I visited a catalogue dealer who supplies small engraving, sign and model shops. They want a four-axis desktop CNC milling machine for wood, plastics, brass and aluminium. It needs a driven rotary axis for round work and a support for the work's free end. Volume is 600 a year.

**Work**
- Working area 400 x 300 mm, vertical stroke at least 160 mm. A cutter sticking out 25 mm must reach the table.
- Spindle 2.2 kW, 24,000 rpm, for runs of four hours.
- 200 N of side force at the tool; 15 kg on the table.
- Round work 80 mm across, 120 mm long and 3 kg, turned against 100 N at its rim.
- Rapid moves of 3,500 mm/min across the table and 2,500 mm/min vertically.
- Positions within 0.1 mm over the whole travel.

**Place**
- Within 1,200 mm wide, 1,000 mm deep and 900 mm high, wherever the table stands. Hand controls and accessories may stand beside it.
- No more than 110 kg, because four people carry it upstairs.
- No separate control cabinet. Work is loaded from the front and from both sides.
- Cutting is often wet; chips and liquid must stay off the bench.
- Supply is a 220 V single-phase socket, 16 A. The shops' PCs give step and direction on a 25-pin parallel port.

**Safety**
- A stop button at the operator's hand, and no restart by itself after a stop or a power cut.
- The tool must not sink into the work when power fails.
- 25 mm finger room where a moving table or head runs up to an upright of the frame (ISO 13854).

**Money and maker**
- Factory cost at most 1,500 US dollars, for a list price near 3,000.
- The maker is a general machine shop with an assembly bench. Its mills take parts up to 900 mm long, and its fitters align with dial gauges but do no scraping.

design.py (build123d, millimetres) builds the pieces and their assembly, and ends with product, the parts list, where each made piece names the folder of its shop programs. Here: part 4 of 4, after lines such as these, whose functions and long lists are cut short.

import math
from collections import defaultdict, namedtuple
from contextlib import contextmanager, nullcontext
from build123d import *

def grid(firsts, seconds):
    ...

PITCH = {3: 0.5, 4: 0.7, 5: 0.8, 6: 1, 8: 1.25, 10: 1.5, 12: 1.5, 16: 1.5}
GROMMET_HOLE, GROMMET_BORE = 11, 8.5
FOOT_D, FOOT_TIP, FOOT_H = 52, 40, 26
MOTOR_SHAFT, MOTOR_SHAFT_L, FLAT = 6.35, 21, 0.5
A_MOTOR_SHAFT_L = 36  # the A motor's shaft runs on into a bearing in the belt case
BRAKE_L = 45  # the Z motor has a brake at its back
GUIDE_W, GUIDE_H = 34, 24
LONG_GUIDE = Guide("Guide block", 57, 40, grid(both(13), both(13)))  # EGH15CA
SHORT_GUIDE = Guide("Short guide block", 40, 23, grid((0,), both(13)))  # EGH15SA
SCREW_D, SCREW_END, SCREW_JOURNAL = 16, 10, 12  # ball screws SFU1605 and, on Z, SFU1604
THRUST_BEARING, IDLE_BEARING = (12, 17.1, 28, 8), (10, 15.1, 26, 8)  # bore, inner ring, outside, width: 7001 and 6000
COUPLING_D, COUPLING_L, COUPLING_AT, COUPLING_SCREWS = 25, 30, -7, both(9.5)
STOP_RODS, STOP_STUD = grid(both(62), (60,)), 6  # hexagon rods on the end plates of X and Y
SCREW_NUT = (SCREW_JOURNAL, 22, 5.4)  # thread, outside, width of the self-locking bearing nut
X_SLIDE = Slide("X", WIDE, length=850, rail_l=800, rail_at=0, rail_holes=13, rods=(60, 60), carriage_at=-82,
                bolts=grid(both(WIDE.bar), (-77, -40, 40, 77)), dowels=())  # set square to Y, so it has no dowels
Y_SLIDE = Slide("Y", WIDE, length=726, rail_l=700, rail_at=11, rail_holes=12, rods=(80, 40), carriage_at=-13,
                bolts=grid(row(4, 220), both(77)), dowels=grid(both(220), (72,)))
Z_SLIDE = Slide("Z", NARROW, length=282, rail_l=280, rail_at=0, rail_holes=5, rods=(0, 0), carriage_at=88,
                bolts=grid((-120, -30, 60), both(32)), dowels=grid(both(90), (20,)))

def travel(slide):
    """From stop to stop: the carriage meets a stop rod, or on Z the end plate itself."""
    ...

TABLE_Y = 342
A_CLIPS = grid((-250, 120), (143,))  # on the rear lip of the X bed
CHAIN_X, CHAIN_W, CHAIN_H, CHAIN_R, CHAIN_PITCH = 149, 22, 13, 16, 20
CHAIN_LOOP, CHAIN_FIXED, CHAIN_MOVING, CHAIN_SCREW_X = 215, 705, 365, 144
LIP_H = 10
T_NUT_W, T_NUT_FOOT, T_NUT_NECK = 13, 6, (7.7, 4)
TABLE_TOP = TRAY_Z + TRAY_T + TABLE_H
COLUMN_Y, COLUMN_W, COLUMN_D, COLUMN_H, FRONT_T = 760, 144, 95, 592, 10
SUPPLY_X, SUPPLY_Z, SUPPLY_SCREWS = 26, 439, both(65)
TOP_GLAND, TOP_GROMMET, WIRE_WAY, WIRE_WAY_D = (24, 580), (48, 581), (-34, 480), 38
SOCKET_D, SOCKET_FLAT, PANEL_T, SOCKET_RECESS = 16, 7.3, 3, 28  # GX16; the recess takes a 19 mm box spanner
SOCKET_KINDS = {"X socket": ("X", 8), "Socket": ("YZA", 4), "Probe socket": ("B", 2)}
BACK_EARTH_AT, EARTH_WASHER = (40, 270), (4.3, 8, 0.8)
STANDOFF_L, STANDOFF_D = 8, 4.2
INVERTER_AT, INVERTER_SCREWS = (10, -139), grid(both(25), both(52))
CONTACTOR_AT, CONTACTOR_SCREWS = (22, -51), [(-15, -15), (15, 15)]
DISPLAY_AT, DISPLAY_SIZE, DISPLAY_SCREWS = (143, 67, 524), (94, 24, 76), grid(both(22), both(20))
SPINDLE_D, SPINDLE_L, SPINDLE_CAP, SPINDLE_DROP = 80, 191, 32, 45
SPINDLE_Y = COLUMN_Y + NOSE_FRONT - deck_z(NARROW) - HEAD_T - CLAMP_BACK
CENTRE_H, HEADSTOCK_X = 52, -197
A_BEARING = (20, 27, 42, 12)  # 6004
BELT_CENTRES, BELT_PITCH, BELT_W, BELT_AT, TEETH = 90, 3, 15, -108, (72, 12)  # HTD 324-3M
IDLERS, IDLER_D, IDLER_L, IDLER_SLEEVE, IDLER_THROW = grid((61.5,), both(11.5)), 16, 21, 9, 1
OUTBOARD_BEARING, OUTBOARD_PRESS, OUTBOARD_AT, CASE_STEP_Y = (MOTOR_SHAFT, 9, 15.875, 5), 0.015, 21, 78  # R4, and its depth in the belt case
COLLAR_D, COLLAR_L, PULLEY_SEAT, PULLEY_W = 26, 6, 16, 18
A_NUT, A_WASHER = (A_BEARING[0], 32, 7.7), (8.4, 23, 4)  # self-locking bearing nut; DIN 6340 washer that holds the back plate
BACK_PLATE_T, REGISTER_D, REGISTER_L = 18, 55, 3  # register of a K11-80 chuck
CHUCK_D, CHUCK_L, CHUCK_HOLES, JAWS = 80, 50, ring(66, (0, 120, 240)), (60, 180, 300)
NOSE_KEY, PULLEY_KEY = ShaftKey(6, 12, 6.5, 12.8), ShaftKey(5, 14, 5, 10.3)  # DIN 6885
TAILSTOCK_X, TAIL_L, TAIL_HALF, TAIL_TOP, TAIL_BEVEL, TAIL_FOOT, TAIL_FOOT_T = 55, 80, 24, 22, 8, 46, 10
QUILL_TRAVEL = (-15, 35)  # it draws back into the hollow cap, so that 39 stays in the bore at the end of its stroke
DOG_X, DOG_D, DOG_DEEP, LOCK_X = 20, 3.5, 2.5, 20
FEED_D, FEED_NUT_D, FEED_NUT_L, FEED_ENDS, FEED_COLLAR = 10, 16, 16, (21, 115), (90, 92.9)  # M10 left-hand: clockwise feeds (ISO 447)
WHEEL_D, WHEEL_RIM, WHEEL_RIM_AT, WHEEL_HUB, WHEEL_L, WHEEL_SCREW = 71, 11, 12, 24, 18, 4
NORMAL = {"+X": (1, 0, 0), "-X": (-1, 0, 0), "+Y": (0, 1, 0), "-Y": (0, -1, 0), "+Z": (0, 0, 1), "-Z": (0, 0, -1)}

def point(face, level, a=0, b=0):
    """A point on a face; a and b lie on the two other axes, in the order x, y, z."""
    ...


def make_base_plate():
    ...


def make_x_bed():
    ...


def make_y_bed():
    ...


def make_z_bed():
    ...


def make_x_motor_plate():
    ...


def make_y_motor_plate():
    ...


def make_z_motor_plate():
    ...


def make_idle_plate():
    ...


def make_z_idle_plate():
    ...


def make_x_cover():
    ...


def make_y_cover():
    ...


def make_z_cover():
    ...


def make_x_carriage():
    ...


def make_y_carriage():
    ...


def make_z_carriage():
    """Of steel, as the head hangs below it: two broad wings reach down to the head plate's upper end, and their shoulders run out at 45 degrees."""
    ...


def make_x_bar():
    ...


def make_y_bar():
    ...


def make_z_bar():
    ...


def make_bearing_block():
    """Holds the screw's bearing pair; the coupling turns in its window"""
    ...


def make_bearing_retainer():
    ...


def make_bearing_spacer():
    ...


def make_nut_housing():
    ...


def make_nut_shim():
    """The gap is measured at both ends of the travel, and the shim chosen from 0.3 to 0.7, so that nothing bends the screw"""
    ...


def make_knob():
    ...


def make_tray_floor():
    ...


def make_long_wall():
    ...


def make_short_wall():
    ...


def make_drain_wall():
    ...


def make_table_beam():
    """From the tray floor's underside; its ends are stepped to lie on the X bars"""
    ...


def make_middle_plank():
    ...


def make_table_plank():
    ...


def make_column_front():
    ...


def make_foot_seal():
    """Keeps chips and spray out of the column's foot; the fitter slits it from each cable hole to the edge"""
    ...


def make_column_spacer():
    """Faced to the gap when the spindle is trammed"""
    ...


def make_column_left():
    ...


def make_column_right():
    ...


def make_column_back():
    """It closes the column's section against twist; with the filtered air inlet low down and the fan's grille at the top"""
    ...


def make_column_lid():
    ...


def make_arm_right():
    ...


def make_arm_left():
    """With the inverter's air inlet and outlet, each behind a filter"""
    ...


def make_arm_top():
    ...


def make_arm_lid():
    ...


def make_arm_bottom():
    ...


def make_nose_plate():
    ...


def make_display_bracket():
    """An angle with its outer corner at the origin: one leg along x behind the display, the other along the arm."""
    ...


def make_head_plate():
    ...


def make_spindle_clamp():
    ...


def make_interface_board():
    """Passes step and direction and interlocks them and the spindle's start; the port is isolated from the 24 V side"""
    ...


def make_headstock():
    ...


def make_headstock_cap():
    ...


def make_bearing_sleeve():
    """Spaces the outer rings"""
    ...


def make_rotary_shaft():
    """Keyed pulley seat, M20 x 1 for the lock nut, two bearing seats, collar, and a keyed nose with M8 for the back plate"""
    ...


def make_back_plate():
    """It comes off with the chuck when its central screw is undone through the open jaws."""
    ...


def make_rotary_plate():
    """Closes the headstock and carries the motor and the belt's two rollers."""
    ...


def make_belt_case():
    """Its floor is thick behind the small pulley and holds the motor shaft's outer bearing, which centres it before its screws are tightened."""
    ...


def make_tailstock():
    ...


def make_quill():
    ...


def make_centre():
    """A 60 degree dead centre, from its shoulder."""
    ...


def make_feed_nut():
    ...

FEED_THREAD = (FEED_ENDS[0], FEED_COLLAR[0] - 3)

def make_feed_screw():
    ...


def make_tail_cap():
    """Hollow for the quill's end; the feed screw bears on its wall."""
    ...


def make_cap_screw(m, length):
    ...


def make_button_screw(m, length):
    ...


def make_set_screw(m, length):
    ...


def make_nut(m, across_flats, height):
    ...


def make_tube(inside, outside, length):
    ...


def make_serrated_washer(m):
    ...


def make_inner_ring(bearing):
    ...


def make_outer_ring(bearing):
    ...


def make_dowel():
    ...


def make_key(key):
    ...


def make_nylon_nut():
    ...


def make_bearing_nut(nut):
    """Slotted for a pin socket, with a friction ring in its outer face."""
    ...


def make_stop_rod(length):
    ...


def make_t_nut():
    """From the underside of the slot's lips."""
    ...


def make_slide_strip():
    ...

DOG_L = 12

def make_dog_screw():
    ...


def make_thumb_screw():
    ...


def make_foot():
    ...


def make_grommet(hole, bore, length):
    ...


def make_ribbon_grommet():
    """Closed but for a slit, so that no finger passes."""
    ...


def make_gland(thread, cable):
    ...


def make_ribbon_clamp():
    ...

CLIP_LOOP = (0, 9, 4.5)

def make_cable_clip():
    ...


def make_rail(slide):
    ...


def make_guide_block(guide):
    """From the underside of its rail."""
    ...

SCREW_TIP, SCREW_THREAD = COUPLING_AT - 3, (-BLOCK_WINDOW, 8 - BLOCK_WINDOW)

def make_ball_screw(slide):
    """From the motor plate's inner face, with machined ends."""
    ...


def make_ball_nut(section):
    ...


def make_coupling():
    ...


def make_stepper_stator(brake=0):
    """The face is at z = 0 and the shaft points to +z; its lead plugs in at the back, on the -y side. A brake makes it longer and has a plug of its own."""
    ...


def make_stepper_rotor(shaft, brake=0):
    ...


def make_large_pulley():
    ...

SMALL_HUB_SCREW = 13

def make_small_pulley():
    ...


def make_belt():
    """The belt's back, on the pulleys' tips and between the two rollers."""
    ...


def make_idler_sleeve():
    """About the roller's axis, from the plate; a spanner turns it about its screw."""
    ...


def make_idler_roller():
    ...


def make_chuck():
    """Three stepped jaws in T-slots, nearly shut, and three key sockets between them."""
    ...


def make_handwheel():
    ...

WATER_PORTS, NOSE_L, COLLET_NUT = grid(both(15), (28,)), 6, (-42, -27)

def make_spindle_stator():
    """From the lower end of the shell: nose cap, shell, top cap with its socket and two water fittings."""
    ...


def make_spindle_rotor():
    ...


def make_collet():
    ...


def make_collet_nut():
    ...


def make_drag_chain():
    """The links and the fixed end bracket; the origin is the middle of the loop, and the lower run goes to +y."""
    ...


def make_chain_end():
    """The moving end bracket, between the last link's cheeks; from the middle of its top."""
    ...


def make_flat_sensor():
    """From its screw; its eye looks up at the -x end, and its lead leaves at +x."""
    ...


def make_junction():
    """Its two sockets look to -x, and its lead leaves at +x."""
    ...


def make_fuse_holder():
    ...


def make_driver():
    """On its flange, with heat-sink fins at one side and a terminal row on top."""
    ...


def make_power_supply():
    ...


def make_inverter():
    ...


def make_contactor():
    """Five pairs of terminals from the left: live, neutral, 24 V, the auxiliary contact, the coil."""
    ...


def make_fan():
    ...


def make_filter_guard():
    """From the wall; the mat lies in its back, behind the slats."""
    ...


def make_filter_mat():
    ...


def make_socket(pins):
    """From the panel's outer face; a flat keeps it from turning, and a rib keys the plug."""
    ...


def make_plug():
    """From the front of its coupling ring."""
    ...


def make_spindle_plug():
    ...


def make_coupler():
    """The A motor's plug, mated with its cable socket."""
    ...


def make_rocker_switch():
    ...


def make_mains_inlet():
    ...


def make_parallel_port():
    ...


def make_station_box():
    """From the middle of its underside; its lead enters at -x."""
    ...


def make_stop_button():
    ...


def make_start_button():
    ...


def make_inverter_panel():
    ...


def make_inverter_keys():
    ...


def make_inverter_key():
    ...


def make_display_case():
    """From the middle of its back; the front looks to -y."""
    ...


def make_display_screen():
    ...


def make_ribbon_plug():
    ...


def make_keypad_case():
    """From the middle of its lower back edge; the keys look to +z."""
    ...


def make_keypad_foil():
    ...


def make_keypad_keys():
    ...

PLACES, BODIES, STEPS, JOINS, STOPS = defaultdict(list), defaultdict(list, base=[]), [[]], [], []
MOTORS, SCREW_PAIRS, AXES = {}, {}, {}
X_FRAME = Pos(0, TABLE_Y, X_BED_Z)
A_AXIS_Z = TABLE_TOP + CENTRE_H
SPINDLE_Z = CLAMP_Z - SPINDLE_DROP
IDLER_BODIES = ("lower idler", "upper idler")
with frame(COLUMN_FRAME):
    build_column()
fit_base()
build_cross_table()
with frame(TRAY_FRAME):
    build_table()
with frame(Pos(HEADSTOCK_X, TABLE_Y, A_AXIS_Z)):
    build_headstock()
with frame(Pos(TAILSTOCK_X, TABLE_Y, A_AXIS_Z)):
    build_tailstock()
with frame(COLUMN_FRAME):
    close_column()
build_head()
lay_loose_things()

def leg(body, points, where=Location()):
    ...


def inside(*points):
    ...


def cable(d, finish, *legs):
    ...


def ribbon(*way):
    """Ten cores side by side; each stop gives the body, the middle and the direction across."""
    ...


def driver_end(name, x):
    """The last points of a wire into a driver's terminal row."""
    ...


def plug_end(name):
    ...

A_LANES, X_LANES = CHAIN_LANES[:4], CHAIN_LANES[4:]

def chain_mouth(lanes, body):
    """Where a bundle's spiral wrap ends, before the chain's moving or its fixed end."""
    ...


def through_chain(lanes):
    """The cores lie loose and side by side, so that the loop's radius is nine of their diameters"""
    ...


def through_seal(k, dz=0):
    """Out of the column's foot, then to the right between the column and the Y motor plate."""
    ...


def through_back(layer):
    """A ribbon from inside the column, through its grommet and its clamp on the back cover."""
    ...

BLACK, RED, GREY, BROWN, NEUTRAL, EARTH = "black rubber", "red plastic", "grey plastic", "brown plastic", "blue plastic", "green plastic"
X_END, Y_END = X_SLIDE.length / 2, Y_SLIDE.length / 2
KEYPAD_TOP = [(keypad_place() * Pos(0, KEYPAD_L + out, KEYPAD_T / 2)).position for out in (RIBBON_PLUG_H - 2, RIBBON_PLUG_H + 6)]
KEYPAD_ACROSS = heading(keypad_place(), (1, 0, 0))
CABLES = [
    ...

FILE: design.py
    cable(5, BLACK, leg("saddle", [(X_END + 83, 0, 2), (X_END + 45, 10, -1), (X_END + 19, 30, 2), (X_END + 16.5, 41, 17), (X_END + 16.5, 50, 17), (X_END + 19, 68, 4), (X_END + 4, 76, -4),
                                   (380, 80, -5), (300, 88, -5), (250, 92, -5), (215, 92, -7), (184, 90, -20), (158, 78, -27)], X_FRAME), chain_mouth(X_LANES, "saddle")),
    *through_chain(X_LANES),
    cable(5, BLACK, chain_mouth(X_LANES, "base"), leg("base", [(157, 745, 56), (166, 790, 60), (158, 800, 105)]), plug_end("X")),
    # A motor: its coiled lead, then from the coupler through the tray, in a hanging loop for the X travel, and along the back of the X bed
    cable(6, BLACK, leg("table", [(-213, 432, 296.5), (-220, 440, 302), (-248, 448, 299), (-274, 436, 298), (-268, 414, 298), (-242, 420, 299), (-220, 418, 299), (-212, 404, 301), (-228, 396, 305), (-248, 396, 312), (-261, 396, 313.5)])),
    cable(5, BLACK, leg("table", [(-317, 396, 313.5), (-331, 402, 306), (-340, 430, 270), (-352, 480, 250), (-358, 516, 238), (-358, 520, 218), (-358, 520, 178), (-362, 520, 120)]),
          leg("saddle", [(-350, 516, 55), (-315, 506, 40), (-292, 498, 75), (-284, 495, 112)]),
          leg("saddle", [(x + dx, y + CLIP_LOOP[1], LIP_H + CLIP_LOOP[2]) for x, y in A_CLIPS for dx in (-14, -6, 6)], X_FRAME),
          leg("saddle", [(146, 505, 118), (147, 520, 98), (145, 480, 84)]), chain_mouth(A_LANES, "saddle")),
    *through_chain(A_LANES),
    cable(5, BLACK, chain_mouth(A_LANES, "base"), leg("base", [(154, 736, 62), (153, 752, 72), (120, 756, 78)]),
          inside(*through_seal(3)[::-1], (41, 48, 56), (34, 74, 84), (22, 82, 130), (22, 82, 240), *driver_end("A", 22))),
    # ribbons to the display and the keypad
    *ribbon(("base", (137, 819, 608), (1, 0, 0)), ("base", (137, 826, 618), (1, 0, 0)), ("base", (137, 840, 600), (1, 0, 0)), ("base", (134, 842, 520), (1, 0, 0)),
            ("base", (118, 852, 480), (1, 0, -0.8)), ("base", (92, 860, 488), (0, 0, -1)), *through_back(1)[::-1],
            ("base", (38, 832, 482), (-1, 0, -1)), ("base", (28, 836, 464), (-1, 0, 0)), ("base", (28, 844.4, 462), (-1, 0, 0))),
    *ribbon(("base", (28, 844.4, 448), (-1, 0, 0)), ("base", (30, 828, 452), (-1, 0, 0)), ("base", (42, 830, 484), (-1, 0, -1)), *through_back(0),
            ("base", (88, 855, 492), (0, 0, -1)), ("base", (106, 846, 480), (0, -0.5, -1)), ("base", (102, 822, 440), (0.6, -1, 0)), ("base", (94, 810, 320), (0.3, -1, 0)), ("base", (84, 762, 190), (0, -1, 0)),
            ("base", (76, 660, 112), (-1, 0, 0)), ("table", (120, 550, 170), (-1, 0, 0)), ("table", (100, 548, 290), tuple(-v for v in KEYPAD_ACROSS)),
            *[("table", at, tuple(-v for v in KEYPAD_ACROSS)) for at in KEYPAD_TOP[::-1]]),
]


# ================================================================ Parts list
def made(name, material, finish):
    return {name: {"folder": name.lower().replace(" ", "_"), "material": material, "finish": finish}}


def threads(face, level, places, d, depth, pitch=None, male=False):
    return [{"male": male, "d": d, "pitch": pitch or PITCH[d], "from": list(point(face, level, a, b)), "to": list(point(face, level, a, b) - Vector(NORMAL[face]) * depth)} for a, b in places]


def bought(name, finish, grams, material="steel", tapped_holes=()):
    return {"bought": name, "finish": finish, "material": material, "grams": grams, **({"threads": list(tapped_holes)} if tapped_holes else {})}


PLATE, PROFILE, THIN, ANODISED = "aluminium 6061-T6", "aluminium 6063-T6", "aluminium 5052-H32", "anodised aluminium"
MADE = {
    (PLATE, ANODISED): ("Base plate", "X motor plate", "Y motor plate", "Z motor plate", "Idle plate", "Z idle plate", "X carriage", "Y carriage", "X bar", "Y bar", "Z bar",
                        "Bearing block", "Nut housing", "Knob", "Column front", "Column left", "Column right", "Column spacer", "Arm left", "Arm right", "Arm top", "Arm bottom",
                        "Nose plate", "Head plate", "Rotary plate", "Belt case", "Bearing sleeve", "Tail cap", "Table beam"),
    (PROFILE, ANODISED): ("X bed", "Y bed", "Z bed", "Table plank", "Middle plank", "Spindle clamp", "Headstock", "Tailstock"),
    (THIN, ANODISED): ("X cover", "Y cover", "Z cover", "Column back", "Column lid", "Arm lid", "Display bracket"),
    ("steel C45", "steel"): ("Rotary shaft", "Back plate", "Quill"),
    ("free-cutting steel 11SMnPb30", "blackened steel"): ("Bearing spacer", "Headstock cap", "Feed screw"),
    ("tool steel O1", "steel"): ("Centre",),
    ("brass C360", "brass"): ("Feed nut",),
    ("structural steel S355", "blackened steel"): ("Bearing retainer",),
    ("structural steel S355", "zinc steel"): ("Z carriage",),
    ("stainless steel 304", "stainless steel"): ("Nut shim",),
    ("foam", "black rubber"): ("Foot seal",),
    ("phenolic laminate", "#c8641e plastic"): ("Tray floor",),
    ("acrylic", "clear"): ("Long wall", "Short wall", "Drain wall"),
    ("FR4", "green plastic"): ("Interface board",),
}
ORIGIN = [(0, 0)]
STEPPER = "stepper motor NEMA 23, 57 x 80, 1.8 deg, 3 A, 1.8 N m, detent 0.07 N m"
Z_STEPPER = f"{STEPPER}, with a 24 V brake {BRAKE_L} long at its back, 1 N m, sprung shut within 0.05 s"
A_STEPPER, IDLER = f"{STEPPER}, shaft {A_MOTOR_SHAFT_L} long", "needle roller 16 on an eccentric sleeve, for a 15 mm belt"
MOTOR_BEARING, STATION = "ball bearing R4 2Z, 6.35 x 15.875 x 5", "control station: latching emergency stop with two break contacts, start button, 24 V 2 A"
SPINDLE = "water-cooled spindle motor 80 mm, 2.2 kW, 220 V 8 A 400 Hz, 24000 rpm, ER11 nose"
PANEL, DISPLAY, KEYPAD = "remote panel for the inverter", "five-axis position display 5 V", "jog keypad 5 V"
THRUST = "angular contact ball bearing 7001 AC 2RS, 12 x 28 x 8"
CHAIN, BLUE = "drag chain 9 x 17, R16, 34 links, end brackets with brass inserts", "#19b8dc plastic"
PIECES = {name: entry for (material, finish), names in MADE.items() for one in names for name, entry in made(one, material, finish).items()}
PIECES["Feed screw"]["threads"] = threads("+X", FEED_THREAD[1], ORIGIN, FEED_D, FEED_THREAD[1] - FEED_THREAD[0], male=True)
PIECES["Feed nut"]["threads"] = threads("+X", FEED_NUT_L, ORIGIN, FEED_D, FEED_NUT_L)
PIECES |= {name: {"bought": f"{standard} {name.split()[-1]}", "finish": "zinc steel"} for name in PLACES for kind, standard in (("Cap", "ISO4762"), ("Button", "ISO7380"), ("Set", "ISO4026")) if name.startswith(kind + " screw")}
for one in (X_SLIDE, Y_SLIDE, Z_SLIDE):
    unit = f"rolled ball screw SFU{SCREW_D}{one.section.lead:02} C7, {one.length} between the plates, ends machined, with its nut"
    PIECES[one.name + " ball screw"] = bought(unit, "steel", round(1.35 * one.length), tapped_holes=threads("+X", SCREW_THREAD[1], ORIGIN, SCREW_JOURNAL, SCREW_THREAD[1] - SCREW_THREAD[0], 1, True))
    PIECES[one.name + " ball nut"] = bought(unit, "steel", 50 + round(2.8 * one.section.nut_l))
    PIECES[one.name + " rail"] = bought(f"linear guide rail EGR15U x {one.rail_l}", "steel", round(1.23 * one.rail_l))
    for length in filter(None, one.rods):
        PIECES[f"Stop rod {length}"] = bought(f"steel hexagon spacer M5, male and female, {length} long", "zinc steel", round(0.43 * length), tapped_holes=threads("+Z", 0, ORIGIN, 5, STOP_STUD, male=True))
PIECES |= {f"Serrated washer M{m}": bought(f"serrated safety washer M{m}, captive on its screw", "zinc steel", (m - 2) / 20) for m in (4, 5, 6)}
PIECES |= {name: bought(f"panel socket GX16, {pins} pins, 5 A", "chrome", 10, "zinc", threads("+Z", 7, ORIGIN, SOCKET_D, 15, 1, True)) for name, (_, pins) in SOCKET_KINDS.items()}
PIECES |= {name: bought(f"cable plug GX16, {SOCKET_KINDS[socket][1]} pins, 5 A", "chrome", 16, "zinc", threads("+Z", 5.5, ORIGIN, SOCKET_D, 5.5, 1)) for name, socket in (("X plug", "X socket"), ("Plug", "Socket"))}
PIECES |= {
    "Nut M4": {"bought": "ISO4032 M4"}, "Lock nut M4": {"bought": "ISO10511 M4"}, "Dowel": {"bought": "ISO2338 4x12"}, "Standoff": {"bought": "STANDOFF M3x8"},
    "Lock nut": bought("self-locking slotted bearing nut M12 x 1", "steel", 9, tapped_holes=threads("+Z", SCREW_NUT[2], ORIGIN, SCREW_NUT[0], SCREW_NUT[2], 1)),
    "Earth washer": bought("toothed washer DIN 6798 M4 with ring tag", "zinc steel", 0.2),
    "Cable gland": bought("cable gland M12 for 3 to 6 mm", "black plastic", 5, "PA6", threads("+Z", 0, ORIGIN, 12, 8, male=True)),
    "Spindle cable gland": bought("cable gland M16 for 5 to 10 mm", "black plastic", 8, "PA6", threads("+Z", 0, ORIGIN, 16, 8, male=True)),
    "Ribbon grommet": bought("slit membrane grommet for a 19 mm hole", "black rubber", 1, "rubber"),
    "Ribbon clamp": bought("self-adhesive clamp for flat cable", "white plastic", 1, "PA6"),
    "Idle bearing inner ring": {"bought": "BEARING 6000"}, "Idle bearing outer ring": {"bought": "BEARING 6000"},
    "Rotary bearing inner ring": {"bought": "BEARING 6004"}, "Rotary bearing outer ring": {"bought": "BEARING 6004"},
    "Thrust bearing inner ring": bought(THRUST, "steel", 7), "Thrust bearing outer ring": bought(THRUST, "steel", 14),
    "Foot": bought("rubber machine foot 52 x 26 with M8 stud", "black rubber", 60, "rubber", threads("+Z", FOOT_H + 9.5, ORIGIN, 8, 9.5, male=True)),
    "Grommet": bought("cable bush for an 11 mm hole", "black rubber", 1, "rubber"),
    "Cable clip": bought("nylon P-clip 6 mm", "white plastic", 1, "PA6"),
    "Wire way bush": bought("cable bush for a 38 mm hole", "black plastic", 5, "PA6"),
    "Guide block": bought("linear guide block EGH15CA, recirculating balls, with end seals", "steel", 150, tapped_holes=threads("+Z", GUIDE_H, LONG_GUIDE.holes, 4, 6)),
    "Short guide block": bought("linear guide block EGH15SA, preloaded, recirculating balls, with end seals", "steel", 90, tapped_holes=threads("+Z", GUIDE_H, SHORT_GUIDE.holes, 4, 6)),
    "Slide strip": bought("self-adhesive nylon glide strip 12 x 1.5, 200 long", "white plastic", 4, "PA6"),
    "Coupling": bought("jaw coupling D25 L30, bores 6.35 and 10", "aluminium", 30, "aluminium", threads("+Z", COUPLING_D / 2, grid(COUPLING_SCREWS, (0,)), 4, 9.5)),
    "Stepper stator": bought(STEPPER, "black paint", 800), "Stepper rotor": bought(STEPPER, "steel", 350),
    "A stepper stator": bought(A_STEPPER, "black paint", 800), "A stepper rotor": bought(A_STEPPER, "steel", 354),
    "Z stepper stator": bought(Z_STEPPER, "black paint", 1180), "Z stepper rotor": bought(Z_STEPPER, "steel", 370),
    "Motor bearing inner ring": bought(MOTOR_BEARING, "steel", 1.5), "Motor bearing outer ring": bought(MOTOR_BEARING, "steel", 3),
    "Idler sleeve": bought(IDLER, "steel", 8), "Idler roller": bought(IDLER, "steel", 16),
    "Spindle stator": bought(SPINDLE, "polished stainless steel", 4500, "stainless steel", threads("+Z", SPINDLE_L + 14, ORIGIN, SOCKET_D, 10, 1, True)),
    "Spindle rotor": bought(SPINDLE, "steel", 1060, tapped_holes=threads("-Z", -38, ORIGIN, 14, 12, 0.75, True)),
    "Collet": bought("collet ER11, DIN 6499, 1/8 inch", "steel", 8),
    "Collet nut": bought("collet nut ER11, M14 x 0.75", "blackened steel", 15, tapped_holes=threads("+Z", COLLET_NUT[1], ORIGIN, 14, 12, 0.75)),
    "Spindle plug": bought("aviation plug, four pins, 250 V 10 A", "chrome", 45, "zinc", threads("+Z", 10, ORIGIN, SOCKET_D, 10, 1)),
    "Nose key": bought("parallel key DIN 6885 A 6 x 6 x 12", "steel", 3), "Pulley key": bought("parallel key DIN 6885 A 5 x 5 x 14", "steel", 3),
    "Nose washer": bought("hardened washer DIN 6340 for M8", "blackened steel", 11),
    "Slotted nut": bought("self-locking slotted bearing nut M20 x 1", "steel", 23, tapped_holes=threads("+Z", A_NUT[2], ORIGIN, A_NUT[0], A_NUT[2], 1)),
    "Chuck": bought("three-jaw scroll chuck K11-80", "polished steel", 1850, tapped_holes=threads("-X", 0, CHUCK_HOLES, 6, 13)),
    "Large pulley": bought("timing pulley HTD 3M, 72 teeth, bore 16 with keyway", "aluminium", 160, "aluminium", threads("+Z", 33, ORIGIN, 5, 33 - PULLEY_KEY.top)),
    "Small pulley": bought("steel timing pulley HTD 3M, 12 teeth, bore 6.35", "blackened steel", 22, "steel", [one for face in ("+Y", "+Z") for one in threads(face, 9, [(SMALL_HUB_SCREW, 0)], 4, 6)]),
    "Timing belt": bought("high-torque timing belt HTD 324-3M-15", "black rubber", 12, "rubber"),
    "T-nut": bought("T-slot nut DIN 508 M6, slot 8", "zinc steel", 9, tapped_holes=threads("+Z", T_NUT_NECK[1], ORIGIN, 6, T_NUT_NECK[1] + T_NUT_FOOT)),
    "Handwheel": bought("spoked handwheel 70, bore 10", "chrome", 140, "zinc", threads("+Z", WHEEL_HUB / 2, [(WHEEL_SCREW, 0)], 4, 7)),
    "Dog screw": bought("dog point set screw ISO 4028 M5x12 with locking patch", "blackened steel", 2, tapped_holes=threads("+Z", 0, ORIGIN, 5, DOG_L - 2.8, male=True)),
    "Thumb screw": bought("knurled thumb screw M5 x 16 with brass tip", "steel", 10, tapped_holes=threads("+Z", 0, ORIGIN, 5, 16, male=True)),
    "Drag chain": bought(CHAIN, "#26262b plastic", 75, "PA6"), "Chain end": bought(CHAIN, "#26262b plastic", 1, "PA6", threads("+Z", 0, [(CHAIN_SCREW_X - CHAIN_X, 0)], 3, 4)),
    "Limit switch": bought("inductive proximity sensor, flat, 24 V, break contact, 3 mm", "black plastic", 12, "PBT"),
    "Switch junction": bought("two-way sensor junction with three-pin sockets, in series, 24 V", "black plastic", 6, "PBT"),
    "Stepper driver": bought("stepper driver 20 to 40 V, 4.2 A peak, 16 microsteps", "black paint", 190, "aluminium"),
    "Power supply": bought("power supply 230 V to 24 V, 14.6 A, 350 W, with power-factor correction", "aluminium", 680, "aluminium", threads("-Z", 0, grid((0,), SUPPLY_SCREWS), 4, 6.5)),
    "Inverter": bought("inverter 220 V, 2.2 kW, 10 A, 0 to 400 Hz, with active power-factor correction, 12.5 A input, and its own fan", "dark grey plastic", 1200, "PC-ABS V0", threads("-Z", 0, INVERTER_SCREWS, 4, 10)),
    "Contactor": bought("contactor, three poles 25 A and an auxiliary make contact, coil 24 V DC", "light grey plastic", 200, "PA6-GF30 V0", threads("-Z", 0, CONTACTOR_SCREWS, 4, 10)),
    "Fan": bought("fan 60 x 25, 24 V 2 W", "black plastic", 55, "PBT"),
    "Filter guard": bought("filter guard for a 60 mm fan", "black plastic", 9, "ABS"), "Filter mat": bought("filter mat G3 for a 60 mm fan", "dark grey plastic", 1, "foam"),
    "Socket nut": bought("panel nut M16 x 1", "chrome", 3, "brass", threads("+Z", 3, ORIGIN, SOCKET_D, 3, 1)),
    "A motor coupler": bought("in-line plug and socket GX16, 4 pins, 5 A", "chrome", 32, "zinc"),
    "Rocker switch": bought("rocker switch, two poles, 250 V 6 A", "#5a1414 plastic", 6, "PA6"),
    "Mains inlet": bought("mains inlet IEC 60320 C20, 250 V 16 A", "black plastic", 18, "PA6"),
    "Fuse holder": bought("covered fuse holder with a slow 6.3 x 32 fuse, 250 V 16 A", "black plastic", 14, "PA6-GF30 V0"),
    "Parallel port": bought("DB25 panel socket", "black plastic", 14, "PBT"),
    "Station box": bought(STATION, "yellow plastic", 120, "ABS"), "Stop button": bought(STATION, "red plastic", 45, "PA6"), "Start button": bought(STATION, "green plastic", 30, "PA6"),
    "Inverter panel": bought(PANEL, "#1c2030 plastic", 40, "ABS"), "Inverter keys": bought(PANEL, "#e4e4ea plastic", 4, "silicone"),
    "Run key": bought(PANEL, "green plastic", 1, "silicone"), "Stop key": bought(PANEL, "red plastic", 1, "silicone"),
    "Display case": bought(DISPLAY, BLUE, 90, "ABS", threads("+Y", 0, DISPLAY_SCREWS, 3, 8)), "Display screen": bought(DISPLAY, "#101c5a plastic", 30, "glass"),
    "Display plug": bought(DISPLAY, "black plastic", 2, "PBT"),
    "Keypad case": bought(KEYPAD, BLUE, 85, "ABS"), "Keypad foil": bought(KEYPAD, "#6e5f6a plastic", 2, "PET"), "Keypad keys": bought(KEYPAD, "#e8d83c plastic", 5, "silicone"),
    "Keypad plug": bought(KEYPAD, "black plastic", 2, "PBT"),
}

HOLDING, RUNNING, EFFICIENCY = 1.8, 0.9, 0.9  # N m of a stepper at rest and at cutting speed
THRUST_PER_NM = {one.name: 2000 * math.pi / one.section.lead * EFFICIENCY for one in (X_SLIDE, Y_SLIDE, Z_SLIDE)}
BELT_RATIO = TEETH[0] / TEETH[1]
LINEAR = ((Y_SLIDE, "base", "saddle", 4000), (X_SLIDE, "saddle", "table", 4000), (Z_SLIDE, "base", "head", 3000))  # mm a minute
A_AXIS, QUILL_AXIS = ({"at": [0, TABLE_Y, A_AXIS_Z], "axis": [way, 0, 0]} for way in (1, -1))

if __name__ == "__main__":
    def copies(name, shape):
        return [where * shape for where in PLACES[name]]

    assembly = Compound(children=[
        *copies("Base plate", make_base_plate()),  # Base plate
        *copies("Foot", make_foot()),  # Foot
        *copies("Dowel", make_dowel()),  # Dowel
        *copies("Y bed", make_y_bed()),  # Y bed
        *copies("Y rail", make_rail(Y_SLIDE)),  # Y rail
        *copies("Guide block", make_guide_block(LONG_GUIDE)),  # Guide block
        *copies("Short guide block", make_guide_block(SHORT_GUIDE)),  # Short guide block
        *copies("Limit switch", make_flat_sensor()),  # Limit switch
        *copies("Y ball screw", make_ball_screw(Y_SLIDE)),  # Y ball screw
        *copies("Y ball nut", make_ball_nut(Y_SLIDE.section)),  # Y ball nut
        *copies("Nut housing", make_nut_housing()),  # Nut housing
        *copies("Nut shim", make_nut_shim()),  # Nut shim
        *copies("Bearing block", make_bearing_block()),  # Bearing block
        *copies("Thrust bearing outer ring", make_outer_ring(THRUST_BEARING)),  # Thrust bearing outer ring
        *copies("Thrust bearing inner ring", make_inner_ring(THRUST_BEARING)),  # Thrust bearing inner ring
        *copies("Bearing retainer", make_bearing_retainer()),  # Bearing retainer
        *copies("Bearing spacer", make_bearing_spacer()),  # Bearing spacer
        *copies("Lock nut", make_bearing_nut(SCREW_NUT)),  # Lock nut
        *copies("Coupling", make_coupling()),  # Coupling
        *copies("Y motor plate", make_y_motor_plate()),  # Y motor plate
        *copies("Stop rod 40", make_stop_rod(40)),  # Stop rod 40
        *copies("Stepper stator", make_stepper_stator()),  # Stepper stator
        *copies("Stepper rotor", make_stepper_rotor(MOTOR_SHAFT_L)),  # Stepper rotor
        *copies("Idle bearing outer ring", make_outer_ring(IDLE_BEARING)),  # Idle bearing outer ring
        *copies("Idle bearing inner ring", make_inner_ring(IDLE_BEARING)),  # Idle bearing inner ring
        *copies("Idle plate", make_idle_plate()),  # Idle plate
        *copies("Stop rod 80", make_stop_rod(80)),  # Stop rod 80
        *copies("Knob", make_knob()),  # Knob
        *copies("Grommet", make_grommet(GROMMET_HOLE, GROMMET_BORE, 9)),  # Grommet
        *copies("Drag chain", make_drag_chain()),  # Drag chain
        *copies("Chain end", make_chain_end()),  # Chain end
        *copies("Y carriage", make_y_carriage()),  # Y carriage
        *copies("Slide strip", make_slide_strip()),  # Slide strip
        *copies("Y cover", make_y_cover()),  # Y cover
        *copies("Y bar", make_y_bar()),  # Y bar
        *copies("X bed", make_x_bed()),  # X bed
        *copies("X rail", make_rail(X_SLIDE)),  # X rail
        *copies("Switch junction", make_junction()),  # Switch junction
        *copies("Cable clip", make_cable_clip()),  # Cable clip
        *copies("X ball screw", make_ball_screw(X_SLIDE)),  # X ball screw
        *copies("X ball nut", make_ball_nut(X_SLIDE.section)),  # X ball nut
        *copies("X motor plate", make_x_motor_plate()),  # X motor plate
        *copies("Stop rod 60", make_stop_rod(60)),  # Stop rod 60
        *copies("X carriage", make_x_carriage()),  # X carriage
        *copies("X cover", make_x_cover()),  # X cover
        *copies("X bar", make_x_bar()),  # X bar
        *copies("Tray floor", make_tray_floor()),  # Tray floor
        *copies("Short wall", make_short_wall()),  # Short wall
        *copies("Drain wall", make_drain_wall()),  # Drain wall
        *copies("Long wall", make_long_wall()),  # Long wall
        *copies("Cable gland", make_gland(12, 6)),  # Cable gland
        *copies("Table plank", make_table_plank()),  # Table plank
        *copies("Middle plank", make_middle_plank()),  # Middle plank
        *copies("Table beam", make_table_beam()),  # Table beam
        *copies("T-nut", make_t_nut()),  # T-nut
        *copies("Headstock", make_headstock()),  # Headstock
        *copies("Headstock cap", make_headstock_cap()),  # Headstock cap
        *copies("Rotary bearing outer ring", make_outer_ring(A_BEARING)),  # Rotary bearing outer ring
        *copies("Rotary bearing inner ring", make_inner_ring(A_BEARING)),  # Rotary bearing inner ring
        *copies("Bearing sleeve", make_bearing_sleeve()),  # Bearing sleeve
        *copies("Rotary shaft", make_rotary_shaft()),  # Rotary shaft
        *copies("Nose key", make_key(NOSE_KEY)),  # Nose key
        *copies("Back plate", make_back_plate()),  # Back plate
        *copies("Nose washer", make_tube(*A_WASHER)),  # Nose washer
        *copies("Chuck", make_chuck()),  # Chuck
        *copies("Slotted nut", make_bearing_nut(A_NUT)),  # Slotted nut
        *copies("Rotary plate", make_rotary_plate()),  # Rotary plate
        *copies("Pulley key", make_key(PULLEY_KEY)),  # Pulley key
        *copies("A stepper stator", make_stepper_stator()),  # A stepper stator
        *copies("A stepper rotor", make_stepper_rotor(A_MOTOR_SHAFT_L)),  # A stepper rotor
        *copies("Small pulley", make_small_pulley()),  # Small pulley
        *copies("Lock nut M4", make_nylon_nut()),  # Lock nut M4
        *copies("Large pulley", make_large_pulley()),  # Large pulley
        *copies("Idler sleeve", make_idler_sleeve()),  # Idler sleeve
        *copies("Idler roller", make_idler_roller()),  # Idler roller
        *copies("Timing belt", make_belt()),  # Timing belt
        *copies("Belt case", make_belt_case()),  # Belt case
        *copies("Motor bearing outer ring", make_outer_ring(OUTBOARD_BEARING)),  # Motor bearing outer ring
        *copies("Motor bearing inner ring", make_inner_ring(OUTBOARD_BEARING)),  # Motor bearing inner ring
        *copies("Tailstock", make_tailstock()),  # Tailstock
        *copies("Quill", make_quill()),  # Quill
        *copies("Centre", make_centre()),  # Centre
        *copies("Feed nut", make_feed_nut()),  # Feed nut
        *copies("Feed screw", make_feed_screw()),  # Feed screw
        *copies("Tail cap", make_tail_cap()),  # Tail cap
        *copies("Handwheel", make_handwheel()),  # Handwheel
        *copies("Dog screw", make_dog_screw()),  # Dog screw
        *copies("Thumb screw", make_thumb_screw()),  # Thumb screw
        *copies("Column front", make_column_front()),  # Column front
        *copies("Stepper driver", make_driver()),  # Stepper driver
        *copies("Fuse holder", make_fuse_holder()),  # Fuse holder
        *copies("Wire way bush", make_grommet(WIRE_WAY_D, WIRE_WAY_D - 6, FRONT_T)),  # Wire way bush
        *copies("Spindle cable gland", make_gland(16, 8)),  # Spindle cable gland
        *copies("Column right", make_column_right()),  # Column right
        *copies("Socket", make_socket(SOCKET_KINDS["Socket"][1])),  # Socket
        *copies("X socket", make_socket(SOCKET_KINDS["X socket"][1])),  # X socket
        *copies("Probe socket", make_socket(SOCKET_KINDS["Probe socket"][1])),  # Probe socket
        *copies("Socket nut", make_nut(SOCKET_D, 19, 3)),  # Socket nut
        *copies("Rocker switch", make_rocker_switch()),  # Rocker switch
        *copies("Mains inlet", make_mains_inlet()),  # Mains inlet
        *copies("Parallel port", make_parallel_port()),  # Parallel port
        *copies("Earth washer", make_tube(*EARTH_WASHER)),  # Earth washer
        *copies("Serrated washer M4", make_serrated_washer(4)),  # Serrated washer M4
        *copies("Serrated washer M5", make_serrated_washer(5)),  # Serrated washer M5
        *copies("Serrated washer M6", make_serrated_washer(6)),  # Serrated washer M6
        *copies("Nut M4", make_nut(4, 7, 3.2)),  # Nut M4
        *copies("Column left", make_column_left()),  # Column left
        *copies("Arm bottom", make_arm_bottom()),  # Arm bottom
        *copies("Arm top", make_arm_top()),  # Arm top
        *copies("Arm lid", make_arm_lid()),  # Arm lid
        *copies("Power supply", make_power_supply()),  # Power supply
        *copies("Inverter", make_inverter()),  # Inverter
        *copies("Contactor", make_contactor()),  # Contactor
        *copies("Nose plate", make_nose_plate()),  # Nose plate
        *copies("Arm left", make_arm_left()),  # Arm left
        *copies("Arm right", make_arm_right()),  # Arm right
        *copies("Inverter panel", make_inverter_panel()),  # Inverter panel
        *copies("Inverter keys", make_inverter_keys()),  # Inverter keys
        *copies("Run key", make_inverter_key()),  # Run key
        *copies("Stop key", make_inverter_key()),  # Stop key
        *copies("Column spacer", make_column_spacer()),  # Column spacer
        *copies("Foot seal", make_foot_seal()),  # Foot seal
        *copies("Column back", make_column_back()),  # Column back
        *copies("Standoff", make_tube(3, STANDOFF_D, STANDOFF_L)),  # Standoff
        *copies("Interface board", make_interface_board()),  # Interface board
        *copies("Fan", make_fan()),  # Fan
        *copies("Filter mat", make_filter_mat()),  # Filter mat
        *copies("Filter guard", make_filter_guard()),  # Filter guard
        *copies("Ribbon grommet", make_ribbon_grommet()),  # Ribbon grommet
        *copies("Ribbon clamp", make_ribbon_clamp()),  # Ribbon clamp
        *copies("Column lid", make_column_lid()),  # Column lid
        *copies("Display bracket", make_display_bracket()),  # Display bracket
        *copies("Display case", make_display_case()),  # Display case
        *copies("Display screen", make_display_screen()),  # Display screen
        *copies("Display plug", make_ribbon_plug()),  # Display plug
        *copies("Plug", make_plug()),  # Plug
        *copies("X plug", make_plug()),  # X plug
        *copies("Z bed", make_z_bed()),  # Z bed

        *copies("Z rail", make_rail(Z_SLIDE)),  # Z rail
        *copies("Z ball screw", make_ball_screw(Z_SLIDE)),  # Z ball screw
        *copies("Z ball nut", make_ball_nut(Z_SLIDE.section)),  # Z ball nut
        *copies("Z stepper stator", make_stepper_stator(BRAKE_L)),  # Z stepper stator
        *copies("Z stepper rotor", make_stepper_rotor(MOTOR_SHAFT_L, BRAKE_L)),  # Z stepper rotor
        *copies("Z motor plate", make_z_motor_plate()),  # Z motor plate
        *copies("Z idle plate", make_z_idle_plate()),  # Z idle plate
        *copies("Z carriage", make_z_carriage()),  # Z carriage
        *copies("Z cover", make_z_cover()),  # Z cover
        *copies("Z bar", make_z_bar()),  # Z bar
        *copies("Head plate", make_head_plate()),  # Head plate
        *copies("Spindle clamp", make_spindle_clamp()),  # Spindle clamp
        *copies("Spindle stator", make_spindle_stator()),  # Spindle stator
        *copies("Spindle rotor", make_spindle_rotor()),  # Spindle rotor
        *copies("Collet", make_collet()),  # Collet
        *copies("Collet nut", make_collet_nut()),  # Collet nut
        *copies("Spindle plug", make_spindle_plug()),  # Spindle plug
        *copies("Keypad case", make_keypad_case()),  # Keypad case
        *copies("Keypad foil", make_keypad_foil()),  # Keypad foil
        *copies("Keypad keys", make_keypad_keys()),  # Keypad keys
        *copies("Keypad plug", make_ribbon_plug()),  # Keypad plug
        *copies("A motor coupler", make_coupler()),  # A motor coupler
        *copies("Station box", make_station_box()),  # Station box
        *copies("Stop button", make_stop_button()),  # Stop button
        *copies("Start button", make_start_button()),  # Start button
        *copies("Button screw M3x6", make_button_screw(3, 6)),  # Button screw M3x6
        *copies("Button screw M3x10", make_button_screw(3, 10)),  # Button screw M3x10
        *copies("Button screw M3x16", make_button_screw(3, 16)),  # Button screw M3x16
        *copies("Button screw M3x20", make_button_screw(3, 20)),  # Button screw M3x20
        *copies("Button screw M4x8", make_button_screw(4, 8)),  # Button screw M4x8
        *copies("Button screw M4x10", make_button_screw(4, 10)),  # Button screw M4x10
        *copies("Button screw M4x12", make_button_screw(4, 12)),  # Button screw M4x12
        *copies("Button screw M4x16", make_button_screw(4, 16)),  # Button screw M4x16
        *copies("Button screw M4x20", make_button_screw(4, 20)),  # Button screw M4x20
        *copies("Button screw M4x30", make_button_screw(4, 30)),  # Button screw M4x30
        *copies("Cap screw M3x8", make_cap_screw(3, 8)),  # Cap screw M3x8
        *copies("Cap screw M3x10", make_cap_screw(3, 10)),  # Cap screw M3x10
        *copies("Cap screw M3x12", make_cap_screw(3, 12)),  # Cap screw M3x12
        *copies("Cap screw M3x20", make_cap_screw(3, 20)),  # Cap screw M3x20
        *copies("Cap screw M4x10", make_cap_screw(4, 10)),  # Cap screw M4x10
        *copies("Cap screw M4x12", make_cap_screw(4, 12)),  # Cap screw M4x12
        *copies("Cap screw M4x16", make_cap_screw(4, 16)),  # Cap screw M4x16
        *copies("Cap screw M4x20", make_cap_screw(4, 20)),  # Cap screw M4x20
        *copies("Cap screw M4x35", make_cap_screw(4, 35)),  # Cap screw M4x35
        *copies("Cap screw M5x10", make_cap_screw(5, 10)),  # Cap screw M5x10
        *copies("Cap screw M5x12", make_cap_screw(5, 12)),  # Cap screw M5x12
        *copies("Cap screw M5x16", make_cap_screw(5, 16)),  # Cap screw M5x16
        *copies("Cap screw M5x20", make_cap_screw(5, 20)),  # Cap screw M5x20
        *copies("Cap screw M5x30", make_cap_screw(5, 30)),  # Cap screw M5x30
        *copies("Cap screw M6x12", make_cap_screw(6, 12)),  # Cap screw M6x12
        *copies("Cap screw M6x16", make_cap_screw(6, 16)),  # Cap screw M6x16
        *copies("Cap screw M6x20", make_cap_screw(6, 20)),  # Cap screw M6x20
        *copies("Cap screw M6x25", make_cap_screw(6, 25)),  # Cap screw M6x25
        *copies("Cap screw M6x30", make_cap_screw(6, 30)),  # Cap screw M6x30
        *copies("Cap screw M8x16", make_cap_screw(8, 16)),  # Cap screw M8x16
        *copies("Set screw M4x5", make_set_screw(4, 5)),  # Set screw M4x5
        *copies("Set screw M4x8", make_set_screw(4, 8)),  # Set screw M4x8
        *copies("Set screw M4x12", make_set_screw(4, 12)),  # Set screw M4x12
        *copies("Set screw M5x20", make_set_screw(5, 20)),  # Set screw M5x20
        *copies("Set screw M8x6", make_set_screw(8, 6)),  # Set screw M8x6
    ])

    product = {
        "name": "CNC 3040 four-axis column mill, 2.2 kW",
        "yearly": 600,
        "pieces": PIECES,
        "bodies": dict(BODIES),
        "joins": JOINS,
        "joints": [
            *[{"name": s.name, "type": "slide", "on": fixed, "moves": moving, **AXES[s.name], "range": list(travel(s))} for s, fixed, moving, _ in LINEAR],
            *[{"name": s.name + " screw", "type": "hinge", "on": fixed, "moves": s.name + " screw", **AXES[s.name]} for s, fixed, _, _ in LINEAR],
            {"name": "A", "type": "hinge", "on": "table", "moves": "chuck", **A_AXIS},
            {"name": "A rotor", "type": "hinge", "on": "table", "moves": "A rotor", "at": [0, TABLE_Y + BELT_CENTRES, A_AXIS_Z], "axis": [1, 0, 0]},
            *[{"name": body, "type": "hinge", "on": "table", "moves": body, "at": [0, TABLE_Y + y, A_AXIS_Z + z], "axis": [1, 0, 0]} for body, (y, z) in zip(IDLER_BODIES, IDLERS)],
            {"name": "spindle", "type": "hinge", "on": "head", "moves": "spindle", "at": [0, SPINDLE_Y, SPINDLE_Z], "axis": [0, 0, -1]},
            {"name": "quill lock", "type": "screw", "on": "table", "moves": "quill lock", "at": [TAILSTOCK_X + LOCK_X, TABLE_Y + TAIL_HALF, A_AXIS_Z], "axis": [0, 1, 0], "pitch": PITCH[5],
             "range": [0, 16 * 360], "comes_out": True},
            {"name": "tail wheel", "type": "hinge", "on": "table", "moves": "tail wheel", **QUILL_AXIS, "range": [360 * at / PITCH[FEED_D] for at in QUILL_TRAVEL], "after": {"quill lock": 180}},
            {"name": "quill", "type": "slide", "on": "table", "moves": "quill", **QUILL_AXIS, "range": list(QUILL_TRAVEL), "holds_by": ["Thumb screw-1", "Quill-1"]},
        ],
        "stops": STOPS + [{"joint": "quill", "at": at, "between": ["Quill-1", "Dog screw-1"]} for at in QUILL_TRAVEL],
        "couples": [
            *[{"follows": s.name + " screw", "drive": s.name, "ratio": -360 / s.section.lead, "between": SCREW_PAIRS[s.name], "unit": True} for s, *_ in LINEAR],
            {"follows": "A rotor", "drive": "A", "between": ["Small pulley-1", "Large pulley-1"], "belt": "Timing belt-1"},
            *[{"follows": body, "drive": "A", "between": [f"Idler roller-{k}", "Large pulley-1"], "belt": "Timing belt-1", "crossed": True} for k, body in enumerate(IDLER_BODIES, 1)],
            {"follows": "quill", "drive": "tail wheel", "ratio": PITCH[FEED_D] / 360, "between": ["Feed nut-1", "Feed screw-1"], "left": True},
        ],
        # Only Z has a brake, of 1 N m. On the 4 mm lead the head's 90 N give 0.052 N m, and once it moves only about 0.02 of drag would slow it.
        "drives": [
            *[{"joint": s.name, "by": MOTORS[s.name], "rated": round(RUNNING * THRUST_PER_NM[s.name]), "peak": round(HOLDING * THRUST_PER_NM[s.name]), "speed": round(feed / 60), "brake": s is Z_SLIDE}
              for s, _, _, feed in LINEAR],
            {"joint": "A", "by": MOTORS["A"], "rated": round(RUNNING * BELT_RATIO * EFFICIENCY, 1), "peak": round(HOLDING * BELT_RATIO * EFFICIENCY, 1), "speed": 360, "brake": False},
            {"joint": "spindle", "by": MOTORS["spindle"], "rated": 0.88, "peak": 1.3, "speed": 24000 * 6, "brake": False},
        ],
        "tools": [
            {"on": "Collet nut-1", "at": [0, SPINDLE_Y, SPINDLE_Z + COLLET_NUT[0]], "payload_kg": 0.2},
            {"on": "Middle plank-1", "at": [X_SLIDE.carriage_at, TABLE_Y, TABLE_TOP], "payload_kg": 15},
            {"on": "Chuck-1", "at": [HEADSTOCK_X + COLLAR_L + BACK_PLATE_T + CHUCK_L, TABLE_Y, A_AXIS_Z], "payload_kg": 3},
        ],
        "slings": [["Drag chain-1", "base", "saddle"]],
        "beside": ["Station box-1"],
        "cables": CABLES,
        "order": STEPS[0],
        "carries": [{"on": ["Middle plank-1"], "newtons": 150}],
        "spec": {"grams": 91000, "volts": 220, "watts": 3000, "mates": [[n + " motor plate-1", "NEMA 23"] for n in "XYZ"],
                 "loads": [{"on": "Collet nut-1", "newtons": 200, "way": [1, 0, 0], "at": [0, SPINDLE_Y, SPINDLE_Z + COLLET_NUT[0]]}]},
        "show": [
            {"move": {"X": 85, "Y": SPINDLE_Y - TABLE_Y, "spindle": 720}, "seconds": 1},
            {"move": {"Z": -110, "spindle": 1440}, "seconds": 0.8},
            {"move": {"X": 10, "A": 360, "spindle": 2880}, "seconds": 1.3, "steady": True},
            {"move": {"Z": -40, "spindle": 3240}, "seconds": 0.5},
            {"move": {"X": 60, "Y": 160, "spindle": 3960}, "seconds": 0.8},
            {"move": {"Z": -176, "spindle": 4680}, "seconds": 0.8},
            {"move": {"X": 200, "spindle": 5760}, "seconds": 1, "steady": True},
            {"move": {"Z": 0, "spindle": 6480}, "seconds": 0.8},
        ],
    }
